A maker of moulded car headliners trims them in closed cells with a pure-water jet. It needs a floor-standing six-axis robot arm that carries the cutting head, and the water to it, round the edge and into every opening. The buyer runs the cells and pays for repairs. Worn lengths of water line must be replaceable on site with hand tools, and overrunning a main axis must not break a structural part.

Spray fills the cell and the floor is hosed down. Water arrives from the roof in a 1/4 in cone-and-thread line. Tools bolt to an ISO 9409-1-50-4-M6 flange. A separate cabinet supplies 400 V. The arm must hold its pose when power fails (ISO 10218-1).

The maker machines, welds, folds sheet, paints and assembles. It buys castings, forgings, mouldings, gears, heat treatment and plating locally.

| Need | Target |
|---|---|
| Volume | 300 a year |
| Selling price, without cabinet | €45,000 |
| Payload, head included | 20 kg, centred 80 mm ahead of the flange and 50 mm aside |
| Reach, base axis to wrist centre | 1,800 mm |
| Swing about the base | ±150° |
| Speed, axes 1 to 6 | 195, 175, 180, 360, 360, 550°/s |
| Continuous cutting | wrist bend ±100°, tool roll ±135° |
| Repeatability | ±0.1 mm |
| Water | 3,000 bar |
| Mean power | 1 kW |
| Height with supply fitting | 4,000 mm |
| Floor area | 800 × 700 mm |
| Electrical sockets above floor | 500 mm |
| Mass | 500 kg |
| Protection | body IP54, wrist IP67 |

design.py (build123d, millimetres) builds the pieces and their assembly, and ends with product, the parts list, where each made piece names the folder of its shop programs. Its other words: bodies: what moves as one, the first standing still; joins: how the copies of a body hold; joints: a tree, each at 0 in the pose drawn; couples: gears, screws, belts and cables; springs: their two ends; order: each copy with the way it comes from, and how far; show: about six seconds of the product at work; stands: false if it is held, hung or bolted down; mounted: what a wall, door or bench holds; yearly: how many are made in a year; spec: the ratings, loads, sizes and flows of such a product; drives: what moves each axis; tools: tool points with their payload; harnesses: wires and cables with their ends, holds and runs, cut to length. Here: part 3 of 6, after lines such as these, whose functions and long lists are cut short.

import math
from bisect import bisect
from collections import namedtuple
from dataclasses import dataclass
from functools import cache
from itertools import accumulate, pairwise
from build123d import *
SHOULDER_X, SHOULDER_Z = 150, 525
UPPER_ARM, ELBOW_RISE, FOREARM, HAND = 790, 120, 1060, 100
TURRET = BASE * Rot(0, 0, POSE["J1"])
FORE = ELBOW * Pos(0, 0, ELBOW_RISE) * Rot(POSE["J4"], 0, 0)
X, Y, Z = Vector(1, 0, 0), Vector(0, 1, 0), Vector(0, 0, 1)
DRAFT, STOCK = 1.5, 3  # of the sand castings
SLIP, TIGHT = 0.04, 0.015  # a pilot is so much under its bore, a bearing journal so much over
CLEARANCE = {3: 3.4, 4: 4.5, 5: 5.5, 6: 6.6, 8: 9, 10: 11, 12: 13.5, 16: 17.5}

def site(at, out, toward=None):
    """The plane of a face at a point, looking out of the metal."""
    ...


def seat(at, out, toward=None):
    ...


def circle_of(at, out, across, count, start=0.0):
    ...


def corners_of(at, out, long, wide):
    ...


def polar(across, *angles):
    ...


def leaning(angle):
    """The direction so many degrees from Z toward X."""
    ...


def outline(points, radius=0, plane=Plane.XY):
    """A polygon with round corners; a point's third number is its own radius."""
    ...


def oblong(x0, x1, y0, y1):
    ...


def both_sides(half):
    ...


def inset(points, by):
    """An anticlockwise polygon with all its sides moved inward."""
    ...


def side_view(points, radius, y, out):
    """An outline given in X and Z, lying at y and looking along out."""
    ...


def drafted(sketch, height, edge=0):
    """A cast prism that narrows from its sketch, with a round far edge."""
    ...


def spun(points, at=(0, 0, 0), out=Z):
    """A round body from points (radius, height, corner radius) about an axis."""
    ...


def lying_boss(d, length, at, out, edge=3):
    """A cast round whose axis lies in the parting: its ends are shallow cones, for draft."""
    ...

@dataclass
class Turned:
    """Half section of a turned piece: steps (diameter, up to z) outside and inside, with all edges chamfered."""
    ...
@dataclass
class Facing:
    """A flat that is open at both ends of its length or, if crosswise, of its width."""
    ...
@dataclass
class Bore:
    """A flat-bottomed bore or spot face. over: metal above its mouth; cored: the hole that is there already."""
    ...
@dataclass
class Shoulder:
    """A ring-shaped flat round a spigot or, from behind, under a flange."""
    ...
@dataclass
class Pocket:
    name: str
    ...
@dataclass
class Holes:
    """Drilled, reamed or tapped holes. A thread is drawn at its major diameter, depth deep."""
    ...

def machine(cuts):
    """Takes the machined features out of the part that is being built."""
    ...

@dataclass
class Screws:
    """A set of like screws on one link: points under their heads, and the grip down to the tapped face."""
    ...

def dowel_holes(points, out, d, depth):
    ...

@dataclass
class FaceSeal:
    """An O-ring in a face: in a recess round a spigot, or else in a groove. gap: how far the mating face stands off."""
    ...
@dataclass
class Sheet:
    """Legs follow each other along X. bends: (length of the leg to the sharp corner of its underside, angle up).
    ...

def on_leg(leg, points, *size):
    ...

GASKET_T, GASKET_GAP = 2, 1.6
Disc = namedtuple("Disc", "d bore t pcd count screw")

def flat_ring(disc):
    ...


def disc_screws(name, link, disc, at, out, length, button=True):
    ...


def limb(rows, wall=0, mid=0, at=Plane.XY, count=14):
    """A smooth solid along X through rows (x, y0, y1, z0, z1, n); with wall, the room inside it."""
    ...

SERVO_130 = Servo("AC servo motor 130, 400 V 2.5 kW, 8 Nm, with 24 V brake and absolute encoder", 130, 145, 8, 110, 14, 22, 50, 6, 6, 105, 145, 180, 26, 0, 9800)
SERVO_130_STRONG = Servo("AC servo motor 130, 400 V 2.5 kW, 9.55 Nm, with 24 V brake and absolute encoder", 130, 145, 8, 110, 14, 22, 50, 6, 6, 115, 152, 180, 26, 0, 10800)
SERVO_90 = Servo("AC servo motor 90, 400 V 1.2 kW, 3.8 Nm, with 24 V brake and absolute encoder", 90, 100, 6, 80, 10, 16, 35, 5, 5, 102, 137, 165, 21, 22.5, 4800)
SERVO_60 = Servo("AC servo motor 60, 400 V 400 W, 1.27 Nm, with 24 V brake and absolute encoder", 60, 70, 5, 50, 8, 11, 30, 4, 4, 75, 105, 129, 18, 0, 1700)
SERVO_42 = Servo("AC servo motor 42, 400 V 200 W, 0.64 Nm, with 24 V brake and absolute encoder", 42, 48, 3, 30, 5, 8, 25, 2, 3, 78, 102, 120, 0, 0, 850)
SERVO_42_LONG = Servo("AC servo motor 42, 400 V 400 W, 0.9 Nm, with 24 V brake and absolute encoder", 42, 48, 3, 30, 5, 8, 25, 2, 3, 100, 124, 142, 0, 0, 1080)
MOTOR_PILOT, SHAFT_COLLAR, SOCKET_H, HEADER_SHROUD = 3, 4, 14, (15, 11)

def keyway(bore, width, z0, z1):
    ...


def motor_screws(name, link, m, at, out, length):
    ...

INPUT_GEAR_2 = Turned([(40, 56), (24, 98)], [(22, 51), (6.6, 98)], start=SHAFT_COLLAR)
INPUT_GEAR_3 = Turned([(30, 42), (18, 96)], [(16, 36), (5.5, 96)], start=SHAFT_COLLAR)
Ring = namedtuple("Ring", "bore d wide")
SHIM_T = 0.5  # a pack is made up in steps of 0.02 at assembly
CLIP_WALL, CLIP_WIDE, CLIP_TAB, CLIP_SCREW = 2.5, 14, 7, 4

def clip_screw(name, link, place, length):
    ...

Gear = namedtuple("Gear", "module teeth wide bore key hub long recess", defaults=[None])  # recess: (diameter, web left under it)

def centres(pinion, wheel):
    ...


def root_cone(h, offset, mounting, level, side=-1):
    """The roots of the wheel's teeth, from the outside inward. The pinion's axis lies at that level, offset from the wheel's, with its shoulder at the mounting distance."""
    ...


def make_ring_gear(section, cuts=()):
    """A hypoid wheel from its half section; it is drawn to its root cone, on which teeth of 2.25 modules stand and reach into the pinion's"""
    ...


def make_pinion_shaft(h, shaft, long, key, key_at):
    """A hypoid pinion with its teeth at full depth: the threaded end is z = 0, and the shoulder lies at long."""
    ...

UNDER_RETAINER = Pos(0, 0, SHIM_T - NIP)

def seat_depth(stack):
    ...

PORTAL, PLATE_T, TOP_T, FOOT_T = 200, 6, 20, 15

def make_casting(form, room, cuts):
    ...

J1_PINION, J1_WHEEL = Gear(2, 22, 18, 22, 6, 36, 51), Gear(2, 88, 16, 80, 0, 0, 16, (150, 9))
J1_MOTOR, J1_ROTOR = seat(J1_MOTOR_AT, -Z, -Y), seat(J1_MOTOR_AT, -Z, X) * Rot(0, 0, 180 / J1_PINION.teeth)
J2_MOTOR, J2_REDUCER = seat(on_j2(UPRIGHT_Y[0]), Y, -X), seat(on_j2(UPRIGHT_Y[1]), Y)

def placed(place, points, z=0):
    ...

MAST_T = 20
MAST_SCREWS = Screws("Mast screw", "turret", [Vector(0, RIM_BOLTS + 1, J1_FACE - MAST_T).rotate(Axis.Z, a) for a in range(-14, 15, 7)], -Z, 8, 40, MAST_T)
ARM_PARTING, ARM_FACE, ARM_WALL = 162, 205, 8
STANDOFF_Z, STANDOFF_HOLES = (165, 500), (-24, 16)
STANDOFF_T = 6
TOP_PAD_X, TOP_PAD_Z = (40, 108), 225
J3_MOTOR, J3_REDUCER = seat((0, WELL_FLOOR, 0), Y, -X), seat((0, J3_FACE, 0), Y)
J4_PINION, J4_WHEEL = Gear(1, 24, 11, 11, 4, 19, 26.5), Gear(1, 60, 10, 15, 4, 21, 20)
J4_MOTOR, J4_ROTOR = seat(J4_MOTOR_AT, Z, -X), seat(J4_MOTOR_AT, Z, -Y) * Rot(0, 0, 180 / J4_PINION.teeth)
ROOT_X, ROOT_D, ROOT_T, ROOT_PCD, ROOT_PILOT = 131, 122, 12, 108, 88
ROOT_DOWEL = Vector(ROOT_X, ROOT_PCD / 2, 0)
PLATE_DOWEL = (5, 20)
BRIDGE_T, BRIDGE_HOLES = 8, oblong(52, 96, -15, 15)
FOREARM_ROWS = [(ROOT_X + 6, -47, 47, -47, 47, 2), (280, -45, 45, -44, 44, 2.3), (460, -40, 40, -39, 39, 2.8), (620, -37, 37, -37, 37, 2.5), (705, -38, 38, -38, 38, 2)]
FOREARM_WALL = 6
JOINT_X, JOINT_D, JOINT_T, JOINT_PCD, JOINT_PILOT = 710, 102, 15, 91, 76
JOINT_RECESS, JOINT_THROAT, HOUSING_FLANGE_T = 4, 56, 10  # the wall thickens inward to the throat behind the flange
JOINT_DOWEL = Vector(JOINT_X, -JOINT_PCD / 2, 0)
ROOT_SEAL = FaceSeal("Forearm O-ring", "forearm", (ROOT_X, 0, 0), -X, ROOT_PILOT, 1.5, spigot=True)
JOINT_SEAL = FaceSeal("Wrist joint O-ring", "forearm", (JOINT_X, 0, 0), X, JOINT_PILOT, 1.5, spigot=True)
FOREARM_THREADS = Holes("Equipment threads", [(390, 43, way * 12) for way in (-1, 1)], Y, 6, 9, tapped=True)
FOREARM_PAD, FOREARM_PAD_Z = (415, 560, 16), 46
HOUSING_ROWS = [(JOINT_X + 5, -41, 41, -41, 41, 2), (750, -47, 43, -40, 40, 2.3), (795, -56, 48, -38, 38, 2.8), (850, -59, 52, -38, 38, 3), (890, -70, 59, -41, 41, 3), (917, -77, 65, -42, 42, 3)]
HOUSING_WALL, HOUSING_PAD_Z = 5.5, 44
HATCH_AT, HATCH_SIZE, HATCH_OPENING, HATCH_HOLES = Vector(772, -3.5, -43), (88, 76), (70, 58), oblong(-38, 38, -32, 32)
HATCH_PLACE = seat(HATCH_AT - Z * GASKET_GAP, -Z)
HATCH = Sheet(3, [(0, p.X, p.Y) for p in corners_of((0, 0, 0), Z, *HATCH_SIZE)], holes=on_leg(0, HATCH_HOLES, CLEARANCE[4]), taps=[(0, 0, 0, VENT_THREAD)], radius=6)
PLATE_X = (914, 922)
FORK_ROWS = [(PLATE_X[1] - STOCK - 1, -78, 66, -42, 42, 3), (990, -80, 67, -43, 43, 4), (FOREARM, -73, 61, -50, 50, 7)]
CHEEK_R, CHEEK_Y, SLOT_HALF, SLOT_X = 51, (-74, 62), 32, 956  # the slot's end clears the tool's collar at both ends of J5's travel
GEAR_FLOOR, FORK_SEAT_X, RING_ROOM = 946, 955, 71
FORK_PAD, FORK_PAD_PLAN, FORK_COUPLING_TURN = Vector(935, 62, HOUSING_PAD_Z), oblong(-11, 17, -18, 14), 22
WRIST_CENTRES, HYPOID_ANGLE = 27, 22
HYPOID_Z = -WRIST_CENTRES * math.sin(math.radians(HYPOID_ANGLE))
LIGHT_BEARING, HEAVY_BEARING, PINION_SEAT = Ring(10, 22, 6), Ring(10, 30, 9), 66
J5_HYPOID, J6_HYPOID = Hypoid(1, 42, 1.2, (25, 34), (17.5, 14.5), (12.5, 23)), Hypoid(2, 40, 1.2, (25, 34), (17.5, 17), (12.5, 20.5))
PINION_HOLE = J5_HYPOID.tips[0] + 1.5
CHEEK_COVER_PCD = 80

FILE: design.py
class WristDrive:
    """Motor, spur pair and hypoid pinion for one cheek of the fork; side is -1 for the thick cheek."""

    def __init__(self, axis, side, y, servo, pinion, wheel, hypoid, bearing, retainer):
        self.servo, self.pinion, self.wheel, self.hypoid, self.bearing, self.retainer, self.out = servo, pinion, wheel, hypoid, bearing, retainer, Y * side
        self.rings, between = (0, PINION_SEAT - bearing.wide), PINION_SEAT - 2 * bearing.wide
        self.spacer = Turned([(bearing.d - SLIP, between)], [(retainer.bore, between)], 0.3)
        self.cheek = Vector(FOREARM, CHEEK_Y[side > 0], 0)
        toward = self.out.rotate(Axis.X, -side * HYPOID_ANGLE)
        self.at = Vector(GEAR_FLOOR, y, HYPOID_Z)
        self.motor_at = Vector(PLATE_X[0], y, HYPOID_Z) - toward * centres(pinion, wheel)
        self.shaft, self.motor = seat(self.at, X, -toward) * UNDER_RETAINER, seat(self.motor_at, X, Z * -side)
        self.rotor = seat(self.motor_at, X, toward) * Rot(0, 0, 180 / pinion.teeth)
        self.motor_screws = motor_screws(f"{axis} motor screw", "forearm", servo, self.motor_at, X, 12)
        self.retainer_screws = disc_screws(f"{axis} retainer screw", "forearm", retainer, self.at, -X, 8)
        self.cover_screws = Screws(f"{axis} cheek screw", "forearm", circle_of(self.cheek + self.out * 4, self.out, CHEEK_COVER_PCD, 6, 30), self.out, 3, 10, 4, True)
        self.motor_seal = FaceSeal(f"{axis} motor O-ring", "forearm", self.motor_at, -X, 35, 1.5)
        self.cover_seal = FaceSeal(f"{axis} cheek O-ring", "forearm", self.cheek, self.out, RING_ROOM, 1.5, spigot=True)

    def roots(self, ring_y):
        return root_cone(self.hypoid, HYPOID_Z, FOREARM - self.shaft.position.X - PINION_SEAT, self.at.Y - ring_y, self.out.Y)

    def fork_cuts(self):
        back = X * (GEAR_FLOOR - PLATE_X[1])
        return [Bore("Wheel room", self.at - back, -X, self.retainer.d + 1, back.X), Bore("Pinion room", self.motor_at + X * 8, -X, self.pinion.teeth + 6, back.X),
                Holes("Pinion hole", [self.at], -X, PINION_HOLE, 87.5), Bore("Pinion bearing seat", self.at, -X, self.bearing.d, seat_depth(PINION_SEAT), cored=PINION_HOLE, fit=True),
                self.retainer_screws.tapped(), Bore("Cover face", self.cheek, self.out, 2 * CHEEK_R + 4, over=6), self.cover_seal.cut(), self.cover_screws.tapped()]


J5_DRIVE = WristDrive("J5", -1, -52, SERVO_42_LONG, Gear(1, 18, 9.5, 8, 2, 14, 21.5), Gear(1, 36, 8, 10, 3, 15, 15), J5_HYPOID, HEAVY_BEARING, Disc(43, 25, 2, 36, 4, 3))
J6_DRIVE = WristDrive("J6", 1, 45, SERVO_42, Gear(1, 24, 9.5, 8, 2, 14, 21.5), Gear(1, 30, 8, 10, 3, 15, 15), J6_HYPOID, LIGHT_BEARING, Disc(34, PINION_HOLE, 2, 28, 2, 3))
DRIVES = (J5_DRIVE, J6_DRIVE)
WRIST_SHAFT_TAIL, WRIST_KEY, WRIST_KEY_AT = 21, (3, 3, 8), 14
J5_FLOOR, J6_FLOOR = -44, 50.5
J5_BEARING, J5_SEAL, J5_SUPPORT, SUPPORT_SEAL = Ring(40, 52, 7), Ring(44, 50, 4), Ring(30, 47, 9), Ring(32 - SLIP, 47, 5)
SUPPORT_Y, SUPPORT_SEAL_Y, TRUNNION_FLANGE = J6_FLOOR - J5_SUPPORT.wide, 36, 44.5
J5_NIP = 0.15  # the J5 bearing stands proud of its seat by more than its width's tolerance, so that the retainer always clamps it
J5_RETAINER, RETAINER_GAP = Disc(69, 49, 1.5, 60, 4, 3), 14
BODY_HALF = 31
TONGUE_HOLES, TONGUE_CLIP_HOLE = [(-25, -6), (-25, 6)], (122, 9)
CABLE_TONGUE = Sheet(4, [(0, -30, -11), (1, 130, -11), (1, 130, 17), (1, 112, 17), (1, 100, 11), (0, -30, 11)], [(-8, -90)], on_leg(0, TONGUE_HOLES, CLEARANCE[4]), [(1, *TONGUE_CLIP_HOLE, CLIP_SCREW)])
TONGUE_PLACE = seat((JOINT_X - JOINT_RECESS, 0, 0), X, Z)
TONGUE_CLIP = TONGUE_PLACE * CABLE_TONGUE.leg(1) * seat((*TONGUE_CLIP_HOLE, CABLE_TONGUE.t), Z, -X)
GROMMETS, GROMMET_HOLE, GROMMET_WALL = [(255, 0, 43.5), (756, 0, 39)], 10, 5.5
TUBE_CLAMP, TUBE_CLAMP_EYE, TUBE_CLAMP_H = Pos(806, 12, HOUSING_PAD_Z), 13, 19
VALVE_GUARD_T, SOLENOID_HOLES = 3, [(856, 14), (880, 14)]
WRIST_DOWELS = [(0, -32), (0, 32)]

ROOT_SCREWS = Screws("Forearm screw", "forearm", circle_of((ROOT_X + ROOT_T, 0, 0), X, ROOT_PCD, 8, 22.5), X, 6, 22, ROOT_T)
JOINT_SCREWS = Screws("Wrist joint screw", "forearm", circle_of((JOINT_X - JOINT_T, 0, 0), X, JOINT_PCD, 8, 22.5), -X, 5, 25, JOINT_T)
FORK_SCREWS = Screws("Fork screw", "forearm", corners_of((FORK_SEAT_X, 0, 0), X, 40, 64), X, 6, 55, FORK_SEAT_X - PLATE_X[0])
J5_RETAINER_SCREWS = disc_screws("J5 bearing screw", "forearm", J5_RETAINER, (FOREARM, J5_FLOOR, 0), -Y, 6)
HATCH_SCREWS = Screws("Hatch screw", "forearm", placed(HATCH_PLACE, HATCH_HOLES, HATCH.t), -Z, 4, 10, HATCH.t + GASKET_GAP, True)
SOLENOID_GUARD_SCREWS = Screws("Valve guard screw", "forearm", [(*p, HOUSING_PAD_Z + VALVE_GUARD_T) for p in SOLENOID_HOLES], Z, 5, 10, VALVE_GUARD_T, True)
TONGUE_SCREWS = Screws("Tongue screw", "forearm", placed(TONGUE_PLACE, TONGUE_HOLES, CABLE_TONGUE.t), X, 4, 10, CABLE_TONGUE.t, True)
TONGUE_CLIP_SCREW = clip_screw("Tongue clip screw", "forearm", TONGUE_CLIP, 6)

# Cone-and-thread couplings: the flow runs along X and the foot lies under Z. The small body has two ports of 3/16 in.
COUPLING_SIZE, SMALL_COUPLING, COUPLING_HOLES, COUPLING_SEAT = (38, 26, 22), (32, 26, 16), 8, 8
COUPLING_LIFT, SMALL_LIFT = COUPLING_SIZE[2] / 2, SMALL_COUPLING[2] / 2


def coupling_screws(number, link, place, length=30, under=0, lift=COUPLING_LIFT):
    return Screws(f"Coupling {number} screw", link, placed(place, [(0, -COUPLING_HOLES), (0, COUPLING_HOLES)], lift), Plane(place).z_dir, 4, length, 2 * lift + under)


GUIDE_T, GUIDE_BAR_X = 4, 545
FORE_COUPLINGS = [Pos(440, 0, FOREARM_PAD_Z + GUIDE_T + COUPLING_LIFT), Pos(FORK_PAD + Z * COUPLING_LIFT) * Rot(0, 0, FORK_COUPLING_TURN)]
FORE_COUPLING_SCREWS = [coupling_screws(6, "forearm", FORE_COUPLINGS[0], 35, GUIDE_T), coupling_screws(7, "forearm", FORE_COUPLINGS[1])]
GUIDE_SCREW = Screws("Tube guide screw", "forearm", [(GUIDE_BAR_X, 0, FOREARM_PAD_Z + GUIDE_T)], Z, 5, 12, GUIDE_T, True)
# The tail of the J4 coil crosses the forearm aslant. It is clamped there, so that the coil's torque ends in the casting and cannot twist the cone joint beyond
TAIL_KNEE, TAIL_SLANT, ANCHOR_BOSS = Vector(325, 0, FORE_COUPLINGS[0].position.Z), 45, 36
ANCHOR = Pos(TAIL_KNEE) * Rot(0, 0, -TAIL_SLANT) * Pos(-26, -TUBE_CLAMP_EYE, -COUPLING_LIFT)
ANCHOR_PAD = (ANCHOR * Pos(0, TUBE_CLAMP_EYE / 2)).position
TUBE_CLAMP_SCREWS = Screws("Tube clamp screw", "forearm", [place.position + Z * TUBE_CLAMP_H for place in (TUBE_CLAMP, ANCHOR)], Z, CLIP_SCREW, 30, TUBE_CLAMP_H)


def clamp_thread(place, depth):
    return Holes("Tube clamp thread", [place.position], Z, CLIP_SCREW, depth, tapped=True)


def grommet_cuts(at):
    return [Bore("Grommet seat", at, Z, GROMMET_HOLE + 6, over=3), Holes("Grommet hole", [at], Z, GROMMET_HOLE, 8)]


def wrist_dowel_holes(x, out):
    return dowel_holes([(x, *p) for p in WRIST_DOWELS], out, PLATE_DOWEL[0] + SLIP, 7)


FOREARM_CUTS = [
    Facing("Equipment pad", (sum(FOREARM_PAD[:2]) / 2, 0, FOREARM_PAD_Z), Z, 155, 40, over=7), FORE_COUPLING_SCREWS[0].tapped(), GUIDE_SCREW.tapped(), *grommet_cuts(GROMMETS[0]),
    Bore("Clamp pad", ANCHOR_PAD, Z, ANCHOR_BOSS + 4, over=4), clamp_thread(ANCHOR, 13),
    Bore("Root face", (ROOT_X, 0, 0), -X, ROOT_D + 4, over=7, cored=78), Bore("Root pilot", (ROOT_X, 0, 0), -X, ROOT_PILOT, 5, cored=78, fit=True), ROOT_SEAL.cut(),
    Shoulder("Root screw face", (ROOT_X + ROOT_T, 0, 0), -X, 96, ROOT_D + 4, 5, behind=True),
    Holes("Root screw holes", [p - X * ROOT_T for p in ROOT_SCREWS.points], -X, CLEARANCE[6], ROOT_T + 1), dowel_holes([ROOT_DOWEL], -X, PLATE_DOWEL[0] + SLIP, ROOT_T + 1),
    Bore("Joint face", (JOINT_X, 0, 0), X, JOINT_D + 4, over=7, cored=38), Bore("Joint pilot", (JOINT_X, 0, 0), X, JOINT_PILOT, JOINT_RECESS, cored=38, fit=True), JOINT_SEAL.cut(), TONGUE_SCREWS.tapped(),
    Shoulder("Joint screw face", (JOINT_X - JOINT_T, 0, 0), X, 80, JOINT_D + 4, 5, behind=True),
    Holes("Joint screw holes", [p + X * JOINT_T for p in JOINT_SCREWS.points], X, CLEARANCE[5], JOINT_T + 1), dowel_holes([JOINT_DOWEL], X, PLATE_DOWEL[0], PLATE_DOWEL[1] - HOUSING_FLANGE_T),
]


def forearm_form():
    x0, x1, half = FOREARM_PAD
    with BuildPart() as form:
        add(limb(FOREARM_ROWS))
        add(lying_boss(ROOT_D, ROOT_T + STOCK + 2, (ROOT_X - STOCK, 0, 0), X, 1.5))
        add(lying_boss(JOINT_D, JOINT_T + STOCK + 2, (JOINT_X + STOCK, 0, 0), -X, 1.5))
        add(drafted(outline(oblong(x0, x1, -half, half), 8, Plane.XY.offset(30)), FOREARM_PAD_Z + STOCK - 30))
        add(spun([(0, -24), (ANCHOR_BOSS / 2 + 1, -24), (ANCHOR_BOSS / 2, STOCK), (0, STOCK)], ANCHOR_PAD))
    return form.part


def prolonged(rows, back, on):
    return [(rows[0][0] - back, *rows[0][1:]), *rows, (rows[-1][0] + on, *rows[-1][1:])]


def forearm_room():
    with BuildPart() as room:
        add(limb(prolonged(FOREARM_ROWS, 20, 20), FOREARM_WALL))
        add(spun([(36, -110), (JOINT_THROAT / 2, -35), (JOINT_THROAT / 2, 25), (36, 25)], (JOINT_X, 0, 0), X), mode=Mode.SUBTRACT)
        x = FOREARM_THREADS.points[0][0]
        extrude(outline([(x - 30, 42), (x - 10, 27), (x + 10, 27), (x + 30, 42)]), 30, both=True, mode=Mode.SUBTRACT)
        extrude(outline([(JOINT_X - 45, -36), (JOINT_X - 22, -20), (JOINT_X + 25, -20), (JOINT_X + 25, -36)], plane=Plane.XZ), 12, both=True, mode=Mode.SUBTRACT)
        for x, z in ((ANCHOR.position.X, 31), (FORE_COUPLINGS[0].position.X, 29)):  # pads keep the threads blind
            extrude(outline([(x - 24, z + 12), (x - 6, z), (x + 6, z), (x + 24, z + 12)], plane=Plane.XZ), 40, both=True, mode=Mode.SUBTRACT)
    return room.part


def make_forearm():
    return make_casting(forearm_form(), forearm_room(), [*FOREARM_CUTS, FOREARM_THREADS])


HOUSING_CUTS = [
    Bore("Spigot end", (JOINT_X - 3, 0, 0), -X, JOINT_D + 4, over=6, cored=64), Shoulder("Joint face", (JOINT_X, 0, 0), -X, JOINT_PILOT - SLIP, JOINT_D + 4, 3),
    JOINT_SCREWS.tapped(HOUSING_FLANGE_T + 3), dowel_holes([JOINT_DOWEL], -X, PLATE_DOWEL[0] + SLIP, HOUSING_FLANGE_T + 2),
    Facing("Motor plate face", (PLATE_X[0], -6, 0), X, 156, 96), FORK_SCREWS.tapped(), wrist_dowel_holes(PLATE_X[0], X),
    Facing("Equipment pad", (842, 14, HOUSING_PAD_Z), Z, 108, 32, over=7), SOLENOID_GUARD_SCREWS.tapped(17), clamp_thread(TUBE_CLAMP, 17),
    *grommet_cuts(GROMMETS[1]),
    Facing("Hatch face", HATCH_AT, -Z, HATCH_SIZE[0] + 4, HATCH_SIZE[1] + 8, over=3, crosswise=True), Pocket("Hatch opening", HATCH_AT, -Z, *HATCH_OPENING, 10.5, 26), HATCH_SCREWS.tapped(),
]


def housing_form():
    with BuildPart() as form:
        add(limb(HOUSING_ROWS))
        add(lying_boss(JOINT_D, HOUSING_FLANGE_T + 5, (JOINT_X - 5, 0, 0), X, 1.5))
        add(drafted(outline(inset([c[1:] for c in HATCH.corners], -1), HATCH.radius + 1, site(HATCH_AT + Z * 43, -Z)), 45))
        add(drafted(outline(oblong(794, 891, 3, 25), 6, Plane.XY.offset(30)), HOUSING_PAD_Z + 2 - 30))
    return form.part


def housing_room():
    with BuildPart() as room:
        add(limb([(JOINT_X - 20, -38, 38, -38, 38, 2), (JOINT_X + 5, -38, 38, -38, 38, 2), *HOUSING_ROWS[1:], (935, *HOUSING_ROWS[-1][1:])], HOUSING_WALL))
        for way in (-1, 1):
            extrude(outline([(872, way * 45), (890, way * 25), (940, way * 25), (940, way * 45)][::way], plane=Plane.XZ), 28, both=True, mode=Mode.SUBTRACT)
    return room.part


def make_wrist_housing():
    return make_casting(housing_form(), housing_room(), HOUSING_CUTS)


# The motor plate's X and Y are the forearm's Y and Z.
MOTOR_PLATE = Sheet(PLATE_X[1] - PLATE_X[0], on_leg(0, oblong(-77.5, 65.5, -41.5, 41.5)), holes=[(0, d.motor_at.Y, d.motor_at.Z, SERVO_42.pilot - 4) for d in DRIVES], radius=37)
MOTOR_PLATE_CUTS = [*(Bore("Motor pilot", (d.motor_at.Y, d.motor_at.Z), -Z, SERVO_42.pilot, MOTOR_PLATE.t + 0.5, cored=SERVO_42.pilot - 5, fit=True) for d in DRIVES),
                    Holes("Motor threads", [(p.Y, p.Z) for d in DRIVES for p in d.motor_screws.points], -Z, 3, MOTOR_PLATE.t + 1, tapped=True),
                    Holes("Screw holes", [(p.Y, p.Z) for p in FORK_SCREWS.points], -Z, CLEARANCE[6], MOTOR_PLATE.t + 1),
                    *(d.motor_seal.cut((d.motor_at.Y, d.motor_at.Z), -Z) for d in DRIVES), dowel_holes(WRIST_DOWELS, -Z, PLATE_DOWEL[0], MOTOR_PLATE.t + 1)]

FORK_CUTS = [
    *(Pocket("Slot", (SLOT_X + 85, 0, way * (CHEEK_R + 1)), Z * way, 170, 2 * SLOT_HALF, 10.5, CHEEK_R + 2, cored=True) for way in (-1, 1)),
    Facing("Coupling pad", FORK_PAD, Z, 40, 40), FORE_COUPLING_SCREWS[1].tapped(),
    Facing("Motor plate face", (PLATE_X[1], -6, 0), -X, 156, 96), wrist_dowel_holes(PLATE_X[1], -X),
    *J5_DRIVE.fork_cuts(), *J6_DRIVE.fork_cuts(),
    Holes("Screw holes", [(PLATE_X[1], p.Y, p.Z) for p in FORK_SCREWS.points], -X, CLEARANCE[6], 36),
    *(Bore("Counterbore", p + X * 12, X, 11, 12) for p in FORK_SCREWS.points),
    Bore("J5 gear room", J5_DRIVE.cheek, -Y, RING_ROOM, J5_FLOOR + J5_NIP - CHEEK_Y[0]),
    Bore("J5 bearing seat", (FOREARM, J5_FLOOR + J5_NIP, 0), -Y, J5_BEARING.d, J5_BEARING.wide - J5_NIP, fit=True),
    Bore("J5 seal seat", (FOREARM, J5_FLOOR + J5_BEARING.wide, 0), -Y, J5_SEAL.d, 6), J5_RETAINER_SCREWS.tapped(),
    Bore("J6 gear room", J6_DRIVE.cheek, Y, RING_ROOM, CHEEK_Y[1] - J6_FLOOR),
    Bore("Support bearing seat", (FOREARM, J6_FLOOR, 0), Y, J5_SUPPORT.d, J6_FLOOR - SUPPORT_SEAL_Y, fit=True),
    Bore("Trunnion hole", (FOREARM, SUPPORT_SEAL_Y, 0), Y, TRUNNION_FLANGE + 0.8, SUPPORT_SEAL_Y - SLOT_HALF + 1),
]


def fork_form():
    rear, (thick, thin) = FORK_ROWS[0][0], CHEEK_Y
    with BuildPart() as cheeks:
        add(spun([(0, thick - 4), (CHEEK_R, thick - 4, 14), (CHEEK_R, thin + 4, 14), (0, thin + 4)], (FOREARM, 0, 0), Y))
        ends = [(thin + 3.5, 0), (thin + 2, 60), (thick - 2, 60), (thick - 3.5, 0), (thick - 2, -60), (thin + 2, -60)]
        extrude(outline(ends, plane=Plane.YZ.offset(FOREARM)), 60, both=True, mode=Mode.INTERSECT)
    with BuildPart() as form:
        add(limb(FORK_ROWS, count=6))
        for way in (-1, 1):
            split(bisect_by=Plane((rear + 0.5, 0, 0), z_dir=X.rotate(Axis.Y, way * DRAFT)))
        add(cheeks.part)
        add(drafted(outline(FORK_PAD_PLAN, 4, site((FORK_PAD.X, FORK_PAD.Y, 0), Z)), FORK_PAD.Z + 2))
        for way in (-1, 1):
            slot = outline(oblong(SLOT_X + 2, FOREARM + 80, 2 - SLOT_HALF, SLOT_HALF - 2), 10, site((0, 0, way * 54), Z * -way))
            add(drafted(slot, 54), mode=Mode.SUBTRACT)
    return form.part


def make_fork():
    return make_casting(fork_form(), None, FORK_CUTS)


def make_wrist_hypoid_pinion(drive):
    return make_pinion_shaft(drive.hypoid, drive.bearing.bore, WRIST_SHAFT_TAIL + PINION_SEAT, WRIST_KEY, WRIST_KEY_AT)


def bearing_retainer_flat():
    """The ring is open where the pinion's teeth pass."""
    with BuildSketch() as sketch:
        add(flat_ring(J5_RETAINER))
        with Locations((0, HYPOID_Z)):
            Rectangle(J5_RETAINER.d, RETAINER_GAP, align=(Align.MAX, Align.CENTER), mode=Mode.SUBTRACT)
        fillet([v for v in sketch.face().outer_wire().vertices() if v.X < 0], 0.8)
    return sketch.sketch


def make_j5_bearing_retainer():
    with BuildPart() as retainer:
        extrude(bearing_retainer_flat(), J5_RETAINER.t)
    return retainer.part


# ================================================================ wrist body and J6
BODY_FRONT, BODY_TAIL, BODY_DEEP, DATUM_FLAT = 38, -78, 36, 20
BEVEL_ROOM, HUB_PCD, HUB_Y = 47, 28, (-57.5, -29)
J5_HUB = Turned([(40 + TIGHT, HUB_Y[1] - J5_FLOOR), (44 - SLIP, HUB_Y[1] - HUB_Y[0])], edge=0.4)
HUB_DOWEL, J5_RING_Y, J5_RING_WEB = (5, 40), HUB_Y[0] - SHIM_T, 3.5
HUB_HOLES, HUB_DOWELS = [Vector(), *polar(HUB_PCD, 90, 150, 210, 270)], polar(HUB_PCD, 120, 240)  # all behind the bevel wheel


def hub_holes(z, depth):
    return [Holes("Screw holes", [p + Z * z for p in HUB_HOLES], Z, CLEARANCE[5], depth), dowel_holes([p + Z * z for p in HUB_DOWELS], Z, HUB_DOWEL[0], depth)]


def on_hub(spots, y):
    return [Vector(p.X, y, p.Y) for p in spots]


J5_HUB_CUTS = hub_holes(J5_HUB.end, J5_HUB.end + 1)
# The trunnion turns with the wrist body, in a lip seal and a floating bearing of the thin cheek, and carries the cross shaft. Like the hub, it is bedded in flange sealant
BEVEL_BEARING, CROSS_BEARING, CROSS_BEARING_Y = Ring(12, 28, 8), Ring(10, 26, 8), (27.5, 37.5)
TRUNNION_PCD, TRUNNION_T = 38.5, 3
TRUNNION = Turned([(SUPPORT_SEAL.bore, BODY_HALF), (TRUNNION_FLANGE, BODY_HALF + TRUNNION_T), (SUPPORT_SEAL.bore, SUPPORT_Y), (J5_SUPPORT.bore + TIGHT, J6_FLOOR)],
                  [(BEVEL_BEARING.d, CROSS_BEARING_Y[0] + BEVEL_BEARING.wide), (23, CROSS_BEARING_Y[1]), (CROSS_BEARING.d, J6_FLOOR)], 0.4, CROSS_BEARING_Y[0])
TRUNNION_CUTS = [Holes("Screw holes", circle_of((0, 0, BODY_HALF), -Z, TRUNNION_PCD, 6, 30), -Z, CLEARANCE[3], TRUNNION_T + 0.5)]
# The bevel pair's cones meet at the wrist's centre; it is drawn at its pitch cones, without teeth
BEVEL_MODULE, BEVEL_TEETH, BEVEL_FACE = 2, (13, 26), 10
BEVEL_R = [BEVEL_MODULE * teeth / 2 for teeth in BEVEL_TEETH]
BEVEL_TOE = [r * (1 - BEVEL_FACE / math.hypot(*BEVEL_R)) for r in BEVEL_R]
SEAL_SLEEVE = Turned([(J5_SEAL.bore, -J5_FLOOR - J5_BEARING.wide - BODY_HALF)], [(J5_BEARING.bore - 2 * TIGHT, -J5_FLOOR - J5_BEARING.wide - BODY_HALF)], 0.3)
J6_REAR_BEARING, J6_BEARING, J6_SEAL, J6_BEARING_X = Ring(25, 42, 9), Ring(30, 42, 7), Ring(35, 45, 7), (28, 66)
J6_NOSE, J6_NOSE_D, J6_SPIGOT, J6_SQUARE = 81, 61, 54, (61, 70, 6)
J6_HOUSING = Turned([(J6_SPIGOT - SLIP, BODY_FRONT), (92, BODY_FRONT + J6_SQUARE[2]), (J6_NOSE_D - 1, J6_NOSE)],
                    [(J6_REAR_BEARING.d, J6_BEARING_X[0] + J6_REAR_BEARING.wide), (38.5, J6_BEARING_X[1]), (J6_BEARING.d, J6_NOSE - J6_SEAL.wide), (J6_SEAL.d, J6_NOSE)], 0.4, J6_BEARING_X[0])
J6_HOUSING_SEAL = FaceSeal("J6 housing O-ring", "wrist", (BODY_FRONT, 0, 0), X, J6_SPIGOT, 1.5, spigot=True)
STAY_PCD, STAY_T = 52.5, 6
# ISO 9409-1-50-4-M6: four M6 on 50, a recess of 31.5 H7 and a dowel of 6.
TOOL_PCD, TOOL_PILOT, TOOL_DOWEL, FLANGE_BACK = 50, 31.5, 6, 91
# The screw clamps bevel wheel and rear bearing against the spindle's waist, where a shim sets the preload; the spindle ends 0.5 short of the washer.
BEVEL_WEB_X, BEVEL_HUB_X, J6_WAIST_X = 13, J6_BEARING_X[0] - SHIM_T, J6_BEARING_X[0] + J6_REAR_BEARING.wide + SHIM_T
TOOL_FLANGE = Turned([(20 - SLIP, J6_BEARING_X[0] - 0.3), (25 + TIGHT, J6_WAIST_X), (29.6, J6_BEARING_X[1]), (30 + TIGHT, J6_BEARING_X[1] + J6_BEARING.wide), (J6_SEAL.bore, FLANGE_BACK), (63, HAND)],
                     [(0, HAND - 6), (TOOL_PILOT, HAND)], 0.4, BEVEL_WEB_X + 0.5)
J6_KEY = (6, 6, 14)
J6_KEY_X = TOOL_FLANGE.start + J6_KEY[2] / 2
TOOL_FLANGE_CUTS = [Holes("Tool threads", circle_of((0, 0, HAND), Z, TOOL_PCD, 4, 45), Z, 6, 11, tapped=True),
                    Holes("Dowel hole", [(TOOL_PCD / 2, 0, HAND)], Z, TOOL_DOWEL, 6, reamed=True),
                    Holes("Bevel wheel thread", [(0, 0, TOOL_FLANGE.start)], -Z, 8, 22, tapped=True), Pocket("Key seat", (10, 0, J6_KEY_X - 3), X, J6_KEY[0], J6_KEY[2] + 6, 2.99, 3.5)]

J5_HUB_SCREWS = Screws("J5 hub screw", "wrist", on_hub(HUB_HOLES, J5_RING_Y - J5_RING_WEB), -Y, 5, 45, HUB_Y[1] - J5_RING_Y + J5_RING_WEB)
TRUNNION_SCREWS = Screws("Trunnion screw", "wrist", circle_of((0, BODY_HALF + TRUNNION_T, 0), Y, TRUNNION_PCD, 6, 30), Y, 3, 8, TRUNNION_T, True)
J6_HOUSING_SCREWS = Screws("J6 housing screw", "wrist", corners_of((BODY_FRONT + J6_SQUARE[2], 0, 0), X, 49, 58), X, 4, 14, J6_SQUARE[2])
STAY_SCREWS = Screws("Stay screw", "wrist", circle_of((J6_NOSE + STAY_T, 0, 0), X, STAY_PCD, 4, 45), X, 3, 12, STAY_T)
BEVEL_SCREW = Screws("Bevel wheel screw", "flange", [(BEVEL_WEB_X - HAND, 0, 0)], -X, 8, 20, TOOL_FLANGE.start - BEVEL_WEB_X, washer=28)
J6_HOUSING_CUTS = [Holes("Screw holes", corners_of((0, 0, BODY_FRONT + J6_SQUARE[2]), Z, 49, 58), Z, CLEARANCE[4], 7),
                   Holes("Bracket threads", circle_of((0, 0, J6_NOSE), Z, STAY_PCD, 4, 45), Z, 3, 8, tapped=True)]
J6_HOUSING_FLATS = [Facing("Flat", (0, way * 27.5, BODY_FRONT + J6_SQUARE[2] + 11), Y * way, 40, 20) for way in (-1, 1)]
BODY_CUTS = [
    *(Facing("Side face", ((BODY_FRONT + BODY_TAIL) / 2, way * BODY_HALF, 0), Y * way, 130, 82, over=7) for way in (-1, 1)),
    Bore("Hub pilot", (0, -BODY_HALF, 0), -Y, 40.06, BODY_HALF + HUB_Y[1], fit=True), J5_HUB_SCREWS.tapped(),
    dowel_holes(on_hub(HUB_DOWELS, HUB_Y[1]), -Y, HUB_DOWEL[0], HUB_DOWEL[1] - J5_HUB_SCREWS.grip),
    Bore("Trunnion pilot", (0, BODY_HALF, 0), Y, SUPPORT_SEAL.bore + SLIP, 17, fit=True), TRUNNION_SCREWS.tapped(),
    Facing("Front face", (BODY_FRONT, 0, 0), X, 72, 82, over=5), Bore("Housing pilot", (BODY_FRONT, 0, 0), X, J6_SPIGOT, 28, cored=34, fit=True),
    Facing("Datum flat", (BODY_FRONT, 0, BODY_DEEP - 1), Z, 2 * DATUM_FLAT, 72, crosswise=True),
    Bore("Bevel gear room", (BODY_FRONT - 28, 0, 0), X, BEVEL_ROOM, 4, cored=34), J6_HOUSING_SCREWS.tapped(), J6_HOUSING_SEAL.cut(),
]


def body_form():
    plan = both_sides([(BODY_FRONT + 4, BODY_DEEP + 1, 2), (-34, BODY_DEEP + 1), (BODY_TAIL, 14)])
    with BuildPart() as form:
        for way in (-1, 1):
            add(drafted(side_view(plan, 10, 0, Y * way), BODY_HALF + 2))
    return form.part


def body_room():
    return spun([(0, BODY_TAIL + 10), (9, BODY_TAIL + 10, 4), (18, BODY_TAIL + 28, 8), (18, BODY_FRONT + 70), (0, BODY_FRONT + 70)], out=X)


def make_wrist_body():
    return make_casting(body_form(), body_room(), BODY_CUTS)


def make_j6_housing():
    with BuildPart() as housing:
        revolve(J6_HOUSING.section(), Axis.Z)
        with BuildSketch():
            RectangleRounded(*J6_SQUARE)
        extrude(amount=HAND, mode=Mode.INTERSECT)
        machine(J6_HOUSING_CUTS + J6_HOUSING_FLATS)
    return housing.part


def make_j5_ring_gear():
    section = [(2, -J5_RING_WEB), (20, -J5_RING_WEB), (20, -10), (J5_HYPOID.radii[1], -10), *J5_DRIVE.roots(J5_RING_Y), (23, 0), (2, 0)]
    return make_ring_gear(section, hub_holes(0, J5_RING_WEB + 0.5))


def hub_shim_flat():
    with BuildSketch() as sketch:
        Circle(J5_SEAL.bore / 2 - 0.5)
        with Locations(*HUB_HOLES, *HUB_DOWELS):
            Circle(CLEARANCE[5] / 2, mode=Mode.SUBTRACT)
    return sketch.sketch


def make_hub_shim():
    with BuildPart() as shim:
        extrude(hub_shim_flat(), SHIM_T)
    return shim.part


BEVEL_END, SPLINE_L, J6_RING_Y = 59.5, 8, CROSS_BEARING_Y[1] + CROSS_BEARING.wide + SHIM_T
SPLINE_AT = BEVEL_END - J6_RING_Y - SPLINE_L


def spline(play=0):
    """Six straight ribs, 8.2 across their roots and 10 across their tips."""
    with BuildSketch() as ribs:
        with PolarLocations(0, 3):
            Rectangle(12, 2.5 + play)
        Circle((10 + play) / 2, mode=Mode.INTERSECT)
        Circle((8.2 + play) / 2)
    return ribs.sketch


def make_j6_ring_gear():
    with BuildPart() as wheel:
        add(make_ring_gear([(4, 0), (7.3, 0), (7.3, 1), (12, 1), (12, 5.5), (23, 5.5), *J6_DRIVE.roots(J6_RING_Y)[::-1], (J6_HYPOID.radii[1], 13), (10, 13), (10, SPLINE_L), (4, SPLINE_L)]))
        extrude(spline(-TIGHT), SPLINE_L, mode=Mode.SUBTRACT)
    return wheel.part


def make_bevel_pinion():
    journal, step, head = SPLINE_AT + SPLINE_L + 1, *(BEVEL_END - y + SHIM_T for y in CROSS_BEARING_Y[::-1])
    cone = [(r - 0.2, BEVEL_END - y) for r, y in (BEVEL_R, BEVEL_TOE)]
    with BuildPart() as pinion:
        add(spun([(0, 0), (3.5, 0), (4, 0.5), (4, journal), (5, journal), (5, step), (6, step), (6, head), (10.5, head), *cone, (0, cone[1][1])]))
        extrude(Plane.XY.offset(SPLINE_AT + 0.5) * spline(), SPLINE_L + 0.5)
    return pinion.part


def make_bevel_wheel():
    (heel_x, heel_r), (toe_x, toe_r) = BEVEL_R, BEVEL_TOE
    with BuildPart() as wheel:
        add(spun([(15, toe_x), (toe_r, toe_x), (heel_r, heel_x), (heel_r, heel_x + 4), (15, 24), (15, BEVEL_HUB_X), (10, BEVEL_HUB_X), (10, BEVEL_WEB_X), (15, BEVEL_WEB_X)]))
        add(keyway(20, J6_KEY[0], BEVEL_WEB_X, BEVEL_HUB_X), mode=Mode.SUBTRACT)
    return wheel.part


# Shim packs (bore, outside) set the mounting distance of every hypoid and bevel gear, and the preload of the spindles
SHIMS = {"J4 shim": (65, 75), "J4 pinion shim": (30, 35), "J5 pinion shim": (25, 30), "J6 pinion shim": (19, 22), "Cross shaft shim": (10, 14), "Bevel pinion shim": (12, 16), "J6 shim": (25, 30)}


def shaft_screw(axis, link, rotor, m, clamped, length, washer, sealing=False):
    """It holds a gear against the collar of a motor's shaft."""
    return Screws(f"{axis} shaft screw", link, [(rotor * Pos(0, 0, clamped)).position], Plane(rotor).z_dir, m.tip, length, clamped - m.reach, washer=washer, body=f"{axis} rotor", sealing=sealing)


SHAFT_SCREWS = [shaft_screw("J1", "turret", J1_ROTOR, SERVO_130, SHAFT_COLLAR + J1_PINION.long, 16, 32), shaft_screw("J2", "turret", J2_MOTOR, SERVO_130_STRONG, INPUT_GEAR_2.end, 60, 12, True),
                shaft_screw("J3", "elbow", J3_MOTOR, SERVO_90, INPUT_GEAR_3.end, 70, 10, True), shaft_screw("J4", "elbow", J4_ROTOR, SERVO_60, SHAFT_COLLAR + J4_PINION.long, 10, 16),
                *(shaft_screw(axis, "forearm", d.rotor, d.servo, SHAFT_COLLAR + d.pinion.long, 8, 12) for axis, d in zip(("J5", "J6"), DRIVES))]


# ================================================================ water line
# Cold-drawn 316 tube for 414 MPa, which yields at 690. Each end has a 59 degree cone for a 60 degree seat, and a left-hand thread for its collar: 1/4-28, 10-32 or 3/8-24 UNF.
# bend: the radius of its centre line over the smallest former that its maker allows, of five diameters.
Tubing = namedtuple("Tubing", "size d wall tip pitch thread bend gland", defaults=[0, None])
# A gland's thread and hexagon, and how far from the tube's tip its port, its hexagon and its collet end: 9/16-18 with 5/8 in for the F250C port, and 3/8-24 with 7/16 in.
# The anti-vibration collet grips the plain tube beyond the thread and takes the coil's bending. Collar, gland and collet are drawn as one with their fitting
Gland = namedtuple("Gland", "d flats port head grip")
MAIN_TUBING = Tubing("1/4", 6.35, 2.1, 3.2, 0.907, 14, 35, Gland(14.3, 15.9, 11, 21, 32))
WRIST_TUBING = Tubing("3/16", 4.76, 1.6, 2.4, 0.794, 12, 27, Gland(9.5, 11.1, 8, 16, 25))
NOZZLE_TUBING = Tubing("3/8", 9.53, 3.2, 5.6, 1.058, 14)
CONE_ANGLE, SEAT_ANGLE, TUBE_BEND, TUBE_GRIP = 59, 60, MAIN_TUBING.bend, MAIN_TUBING.gland.grip
# A coil runs anticlockwise about its plane's Z, from its X. It is wound to be slack in the middle of its joint's travel, and stays elastic to both ends.
# The coils are wear parts. They last while cutting keeps J3 within 100 degrees of the middle of its travel, J5 within 120, and J4 and J6 within 155; the rest is for setting up.
# Each end is clamped, or enters its fitting square to the joint's axis or nearly so, so that no cone is twisted.
Coil = namedtuple("Coil", "lead plane r sweep rise tail tubing", defaults=[MAIN_TUBING])


def inlet(place, before=0):
    return (place * Pos(-COUPLING_SEAT - before, 0, 0)).position


def outlet(place, beyond=0):
    return (place * Pos(COUPLING_SEAT + beyond, 0, 0)).position


def in_line(place, y):
    """Where the coupling's axis reaches that y."""
    along = Plane(place).x_dir
    return place.position + along * (y - place.position.Y) / along.Y


def seen_from(frame, other, point):
    """A point of the next link, in this link's frame."""
    return (frame.inverse() * other * Pos(point)).position


def bent_path(points, radius):
    edges, last = [], points[0]
    for a, b, c in zip(points, points[1:], points[2:]):
        back, on = (a - b).normalized(), (c - b).normalized()
        half = math.radians(back.get_angle(on)) / 2
        setback, crown = radius / math.tan(half), b + (back + on).normalized() * (radius / math.sin(half) - radius)
        if last != b + back * setback:
            edges.append(Edge.make_line(last, b + back * setback))
        edges.append(Edge.make_three_point_arc(b + back * setback, crown, b + on * setback))
        last = b + on * setback
    return Wire([*edges, Edge.make_line(last, points[-1])])


def tube_section(tubing, at, along):
    with BuildSketch(Plane(at, z_dir=along)) as section:
        Circle(tubing.d / 2)
        Circle(tubing.d / 2 - tubing.wall, mode=Mode.SUBTRACT)
    return section.sketch


def on_cone(tubing, r, angle=CONE_ANGLE):
    """How far from its tip a cone has that radius."""
    return (r - tubing.tip / 2) / math.tan(math.radians(angle / 2))


def make_tube(points, tubing=MAIN_TUBING, coned=(0, -1)):
    over = tubing.d / 2 + 1
    waste = [(tubing.tip / 2, 0), (tubing.tip / 2, -1), (over, -1), (over, on_cone(tubing, over))]
    with BuildPart() as tube:
        sweep(tube_section(tubing, points[0], points[1] - points[0]), bent_path(points, tubing.bend))
        add([Plane(points[k], z_dir=points[-2 if k else 1] - points[k]) * spun(waste) for k in coned], mode=Mode.SUBTRACT)
    return tube.part


def cut_seat(tubing, at, out, waterway):
    """Gives the fitting that is being built a cone seat; the tube's tip lies at that point, and the waterway is drilled so far behind it."""
    bore, r = tubing.d / 2 - tubing.wall, tubing.d / 2
    cone = [(x, on_cone(tubing, x, SEAT_ANGLE)) for x in (bore, r)]
    add(spun([(0, -waterway), (bore, -waterway), *cone, (r, TUBE_GRIP), (0, TUBE_GRIP)], at, out), mode=Mode.SUBTRACT)


def add_port(tubing, at, out, waterway):
    """A cone seat with its gland and collet."""
    g, collet = tubing.gland, tubing.d / 2 + 2.5
    neck = g.port + 2
    hexagon = outline([tuple(p)[:2] for p in polar(g.flats / math.cos(math.pi / 6), *range(0, 360, 60))], plane=site(at, out).offset(neck))
    add(spun([(0, 0), (g.d / 2, 0), (g.d / 2, neck), (collet, neck), (collet, g.grip, 1), (0, g.grip)], at, out))
    add(Solid.extrude(hexagon.face(), out * (g.head - neck)))
    cut_seat(tubing, at, out, waterway)


def coil_ends(coil):
    turn = math.radians(coil.sweep)
    return coil.plane.from_local_coords((coil.r, 0, 0)), coil.plane.from_local_coords((coil.r * math.cos(turn), coil.r * math.sin(turn), coil.rise))


def make_coil(coil):
    """Its legs lie square to the axis, as they leave the coiler."""
    start, end = coil_ends(coil)
    count = math.ceil(coil.sweep / 180)
    angle, rise = coil.sweep / count, coil.rise / count
    with BuildPart() as half_turn:
        sweep(tube_section(coil.tubing, (coil.r, 0, 0), Y), Edge.make_helix(abs(rise) * 360 / angle, abs(rise), coil.r, lefthand=rise < 0).rotate(Axis.X, 180 * (rise < 0)), is_frenet=True)
    turns = [coil.plane * Pos(0, 0, rise * k) * Rot(0, 0, angle * k) * half_turn.part for k in range(count)]
    lead, tail = make_tube([*coil.lead, start], coil.tubing, [0]), make_tube([end, *coil.tail], coil.tubing, [-1])
    mouths = [leg.faces().filter_by(GeomType.PLANE).sort_by_distance(tip)[0] for leg, tip in ((lead, coil.lead[0]), (tail, coil.tail[-1]))]
    with BuildPart() as tube:
        add(Solid(Shell([*mouths, *(face for run in (lead, *turns, tail) for face in run.faces().filter_by(GeomType.PLANE, reverse=True))])))
    return tube.part


ARM_COIL_R, ARM_LINE_Y = 80, 305
POST, POST_WALL, POST_Y = 60, 4, 430
POST_FACE = SHOULDER_X - ARM_COIL_R - COUPLING_LIFT
POST_AT, POST_CORNER = (POST_FACE - POST / 2, POST_Y - 4), 2 * POST_WALL
MAST_COUPLING = seat((SHOULDER_X - ARM_COIL_R, POST_Y - 17, SHOULDER_Z - 75), X, Z)
FEED_Y = POST_Y + 11
# A boom on the mast carries a swivel on the axis of J1, whose stem stands still with the cell's supply line. The arm, stretched upright with its tool, passes under it
POST_TOP, BOOM_END = 2850, 40
BOOM_TOP, BOOM_SPAN = POST_TOP + POST, (-BOOM_END, round(math.hypot(*POST_AT)) + BOOM_END)
BOOM_PLACE = seat((0, 0, POST_TOP + POST / 2), Vector(POST_AT).normalized(), Z)
FEED_CORNER, FEED_WAY = Vector(MAST_COUPLING.position.X, FEED_Y, BOOM_TOP + COUPLING_LIFT), Vector(MAST_COUPLING.position.X, FEED_Y).normalized()
SWIVEL_PLACE, SWIVEL_SIZE, SWIVEL_HOLES, SWIVEL_INLET = seat((0, 0, BOOM_TOP), Z, FEED_WAY), (36, 36, 44), [(-12, -12), (12, 12)], 58
SWIVEL_OUTLET = (SWIVEL_SIZE[0] / 2 - MAIN_TUBING.gland.port, 0, COUPLING_LIFT)
SWIVEL_SCREWS = Screws("Swivel screw", "turret", placed(SWIVEL_PLACE, SWIVEL_HOLES, SWIVEL_SIZE[2]), Z, 5, 50, SWIVEL_SIZE[2])
FEED_CLIPS = [seat((POST_FACE, FEED_Y - TUBE_CLAMP_EYE, z), X, -Z) for z in range(700, POST_TOP, 350)]
FEED_CLIP_SCREWS = Screws("Feed clamp screw", "turret", [place.position + X * TUBE_CLAMP_H for place in FEED_CLIPS], X, CLIP_SCREW, 25, TUBE_CLAMP_H)
BOOM_CLIP = SWIVEL_PLACE * seat((180, TUBE_CLAMP_EYE, 0), Z, -X)
BOOM_CLIP_SCREW = Screws("Boom clamp screw", "turret", [BOOM_CLIP.position + Z * TUBE_CLAMP_H], Z, CLIP_SCREW, 25, TUBE_CLAMP_H)
TUBE_CLAMPS = [*(TURRET * place for place in (*FEED_CLIPS, BOOM_CLIP)), FORE * TUBE_CLAMP, FORE * ANCHOR]
*POST_CLAMPS, BOOM_CLAMP, FOREARM_CLAMP, ANCHOR_CLAMP = range(1, len(TUBE_CLAMPS) + 1)
MAST_ARM = Sheet(MAST_T, on_leg(0, [(-55, 143), (55, 143), (72, 380), (72, 474), (-10, 474), (-55, 200)]), holes=[(0, p.X, p.Y, CLEARANCE[8]) for p in MAST_SCREWS.points], radius=6)
MAST_GUSSET = Sheet(PLATE_T, on_leg(0, [(0, 0), (85, 0), (85, 6), (6, 58, 50), (6, 92), (0, 92)]), radius=1)

ARM_COUPLINGS = [seat((-ARM_COIL_R, ARM_LINE_Y, z), -X, Z) for z in STANDOFF_Z]
STANDOFF_X = 28
STANDOFF = Sheet(STANDOFF_T, [(0, 0, -17), (1, ARM_LINE_Y - ARM_FACE + 17, -17), (1, ARM_LINE_Y - ARM_FACE + 17, 17), (0, 0, 17)], [(STANDOFF_X + ARM_COIL_R - COUPLING_LIFT, 90)],
                 [(0, STANDOFF_X - x, 0, CLEARANCE[6]) for x in STANDOFF_HOLES], [(1, ARM_LINE_Y - ARM_FACE + way * COUPLING_HOLES, 0, 4) for way in (-1, 1)])

# The bridge reaches over the end of the upper arm; its X is the elbow's Y, and its Y the elbow's -X.
BRIDGE_Y, BRIDGE_BAR, J4_COIL_X = 236, (42, 82), 135
J4_COIL_R = TOP_PAD_Z - COUPLING_LIFT - ELBOW_RISE
ELBOW_COUPLINGS = [seat((75, BRIDGE_Y + BRIDGE_T + COUPLING_LIFT, ARM_COIL_R), Y, X), seat((J4_COIL_X, 74, TOP_PAD_Z - COUPLING_LIFT), -Z, -Y)]
# The coil lies under the second of them, which is therefore bolted from above
HANGER_NUTS = placed(ELBOW_COUPLINGS[1], [(0, -COUPLING_HOLES), (0, COUPLING_HOLES)], COUPLING_LIFT)
HANGER_SCREWS = Screws("Coupling 5 screw", "elbow", [(p.X, p.Y, TOP_PAD_Z + BRIDGE_T) for p in HANGER_NUTS], Z, 4, 35, BRIDGE_T + 2 * COUPLING_LIFT)
BRIDGE_CLIPS = [seat((50, BRIDGE_Y, 150), -Y, -Z), seat((50, 130, TOP_PAD_Z), -Z, Y)]
# The coil guard's strap stands clear of the J3 coil and its lead, which shift forward toward both ends of the travel
STRAP_REAR, STRAP_FRONT, COIL_GUARD_Z = 96, 122, 32
COIL_GUARD_HOLES = (STRAP_REAR + 6, STRAP_FRONT - 6)
BRIDGE = Sheet(BRIDGE_T, [(0, -34, -122), (0, -10, -152), (0, 92, -152), (0, 100, -BRIDGE_BAR[1]), (1, 115, -BRIDGE_BAR[1]), (1, 150, -STRAP_FRONT - 2), (1, 182, -STRAP_FRONT - 2), (1, 182, -72),
                           (1, 150, -BRIDGE_BAR[0]), (0, -34, -BRIDGE_BAR[0])], [(BRIDGE_Y, -90)],
               [*((0, y, -x, CLEARANCE[6]) for x, y in BRIDGE_HOLES), *((0, p.Y, -p.X, CLEARANCE[4]) for p in HANGER_NUTS)],
               [*((1, TOP_PAD_Z - ARM_COIL_R + way * COUPLING_HOLES, -75, 4) for way in (-1, 1)),
                (0, 130, -50, CLIP_SCREW), (1, TOP_PAD_Z - 150, -50, CLIP_SCREW), *((1, TOP_PAD_Z - COIL_GUARD_Z - 20, -x, 4) for x in COIL_GUARD_HOLES)], radius=5)
BRIDGE_PLACE = seat((0, 0, TOP_PAD_Z), Z, Y)
COIL_GUARD = Sheet(6, [(0, 0, -STRAP_FRONT), (2, 40, -STRAP_FRONT), (2, 70, 5, 8), (2, 24, 25, 8), (2, 19, -STRAP_REAR), (0, 0, -STRAP_REAR)], [(28, 90), (82, 90)],
                   [(0, 8, -x, CLEARANCE[4]) for x in COIL_GUARD_HOLES])
COIL_GUARD_PLACE = seat((0, BRIDGE_Y + BRIDGE_T, COIL_GUARD_Z + 28), Y, -Z)
COIL_GUARD_SCREWS = Screws("Coil guard screw", "elbow", [(x, BRIDGE_Y + BRIDGE_T + COIL_GUARD.t, COIL_GUARD_Z + 20) for x in COIL_GUARD_HOLES], Y, 4, 12, COIL_GUARD.t, True)
BRIDGE_CLIP_SCREWS = [clip_screw(f"Bridge clip screw {k}", "elbow", place, 8) for k, place in zip("AB", BRIDGE_CLIPS)]

TUBE_GUIDE = Sheet(GUIDE_T, on_leg(0, [(420, -18), (534, -18), (534, -32), (556, -32), (556, 72), (534, 72), (420, 20)]),
                   holes=[*((0, p.X, p.Y, CLEARANCE[4]) for p in FORE_COUPLING_SCREWS[0].points), (0, GUIDE_BAR_X, 0, CLEARANCE[5])], windows=[(0, 502, 12, 52, 40)])
# The valve guard's X is the forearm's Y, and its Y the forearm's -X.
VALVE_GUARD_Y, SOLENOID_X, SOLENOID_SIZE = 78, 872, (48, 16, 30)
VALVE_GUARD = Sheet(VALVE_GUARD_T, [(0, 4, -892), (0, 46, -892), (0, 62, -910), (1, 8, -910, 3), (1, 8, -955), (1, 48, -955), (1, 70, -905), (1, 70, -880), (1, 50, -844), (0, 4, -844)], [(VALVE_GUARD_Y, -90)],
                    [*((0, y, -x, CLEARANCE[5]) for x, y in SOLENOID_HOLES), *((1, HOUSING_PAD_Z, way * 16 - SOLENOID_X, CLEARANCE[4]) for way in (-1, 1))], radius=5)
SOLENOID_PLACE = Pos(SOLENOID_X, VALVE_GUARD_Y - SOLENOID_SIZE[1] / 2, 0)
SOLENOID_SCREWS = Screws("Solenoid screw", "forearm", [(SOLENOID_X + way * 16, VALVE_GUARD_Y + VALVE_GUARD_T, 0) for way in (-1, 1)], Y, 4, 8, VALVE_GUARD_T, True)

J5_COIL_R, J5_COIL_Y, J5_EXIT, WRIST_PLATE_Y = 95, 80, 15, 116
WRIST_COUPLING = seat((118, WRIST_PLATE_Y - SMALL_LIFT, 12), -Y, -Z)  # square to both J5 and J6
COUPLINGS = [("turret", MAST_COUPLING), *(("upper arm", p) for p in ARM_COUPLINGS), *(("elbow", p) for p in ELBOW_COUPLINGS), *(("forearm", p) for p in FORE_COUPLINGS), ("wrist", WRIST_COUPLING)]
COUPLING_SCREWS = [*(coupling_screws(k + 1, *COUPLINGS[k]) for k in range(4)), HANGER_SCREWS, *FORE_COUPLING_SCREWS, coupling_screws(8, *COUPLINGS[7], 20, lift=SMALL_LIFT)]
STAY_FOOT_X, STAY_EYE = (28, 58), 76
# The stay's X is the wrist's Y; its foot turns back along the wrist.
PLATE_STAY = Sheet(STAY_T, [(0, -30, -30, 26), (0, 17, -30, 12), (0, 33, -9, 2), (0, 58, -9), (0, 72, -12), (1, 63, -12),
                    (1, 63, 12), (0, 72, 12), (0, 58, 9), (0, 33, 9, 2), (0, 17, 30, 12), (0, -30, 30, 26)], [(WRIST_PLATE_Y - STAY_T, -90)],
                   [(0, 0, 0, 40), (0, STAY_EYE, 0, GROMMET_HOLE), *((0, p.X, p.Y, CLEARANCE[3]) for p in circle_of((0, 0, 0), Z, STAY_PCD, 4, 45))], [(1, J6_NOSE - x, 0, 5) for x in STAY_FOOT_X])
KEEPER_L, KEEPERS = 30, [leaning(angle) * (J5_COIL_R - 15) for angle in (-90, 160)]  # posts that keep the coil round
# Its front tip is longer, to hold the coupling clear of the coil
WRIST_PLATE = Sheet(4, [(0, x, -z) for x, z in [(-98, 12), (-92, -8), (30, -100), (138, 10), (112, 40)]],
                    holes=[*((0, x, 0, CLEARANCE[5]) for x in STAY_FOOT_X), *((0, p.X, -p.Z, CLEARANCE[5]) for p in KEEPERS)],
                    taps=[(0, p.X, -p.Z, 4) for p in COUPLING_SCREWS[7].points], radius=10)
WRIST_PLATE_SCREWS = Screws("Wrist plate screw", "wrist", [(x, WRIST_PLATE_Y + WRIST_PLATE.t, 0) for x in STAY_FOOT_X], Y, 5, 10, WRIST_PLATE.t, True)
KEEPER_SCREWS = Screws("Keeper screw", "wrist", [p + Y * (WRIST_PLATE_Y + WRIST_PLATE.t) for p in KEEPERS], Y, 5, 10, WRIST_PLATE.t, True)
COIL_KEEPER = Turned([(8, KEEPER_L)], [(5, 10), (0, KEEPER_L)])

# ================================================================ cutting head
J6_COIL_R, J6_COIL_X = 62, (159, 246)
JET_X, VALVE_BLOCK, VALVE_INLET_Z = 255, 36, -18
VALVE_INLET = (0, WRIST_TUBING.gland.port - VALVE_BLOCK / 2, VALVE_INLET_Z)
EXTENSION_END = JET_X - VALVE_BLOCK / 2
TOOL_COLLAR = 21
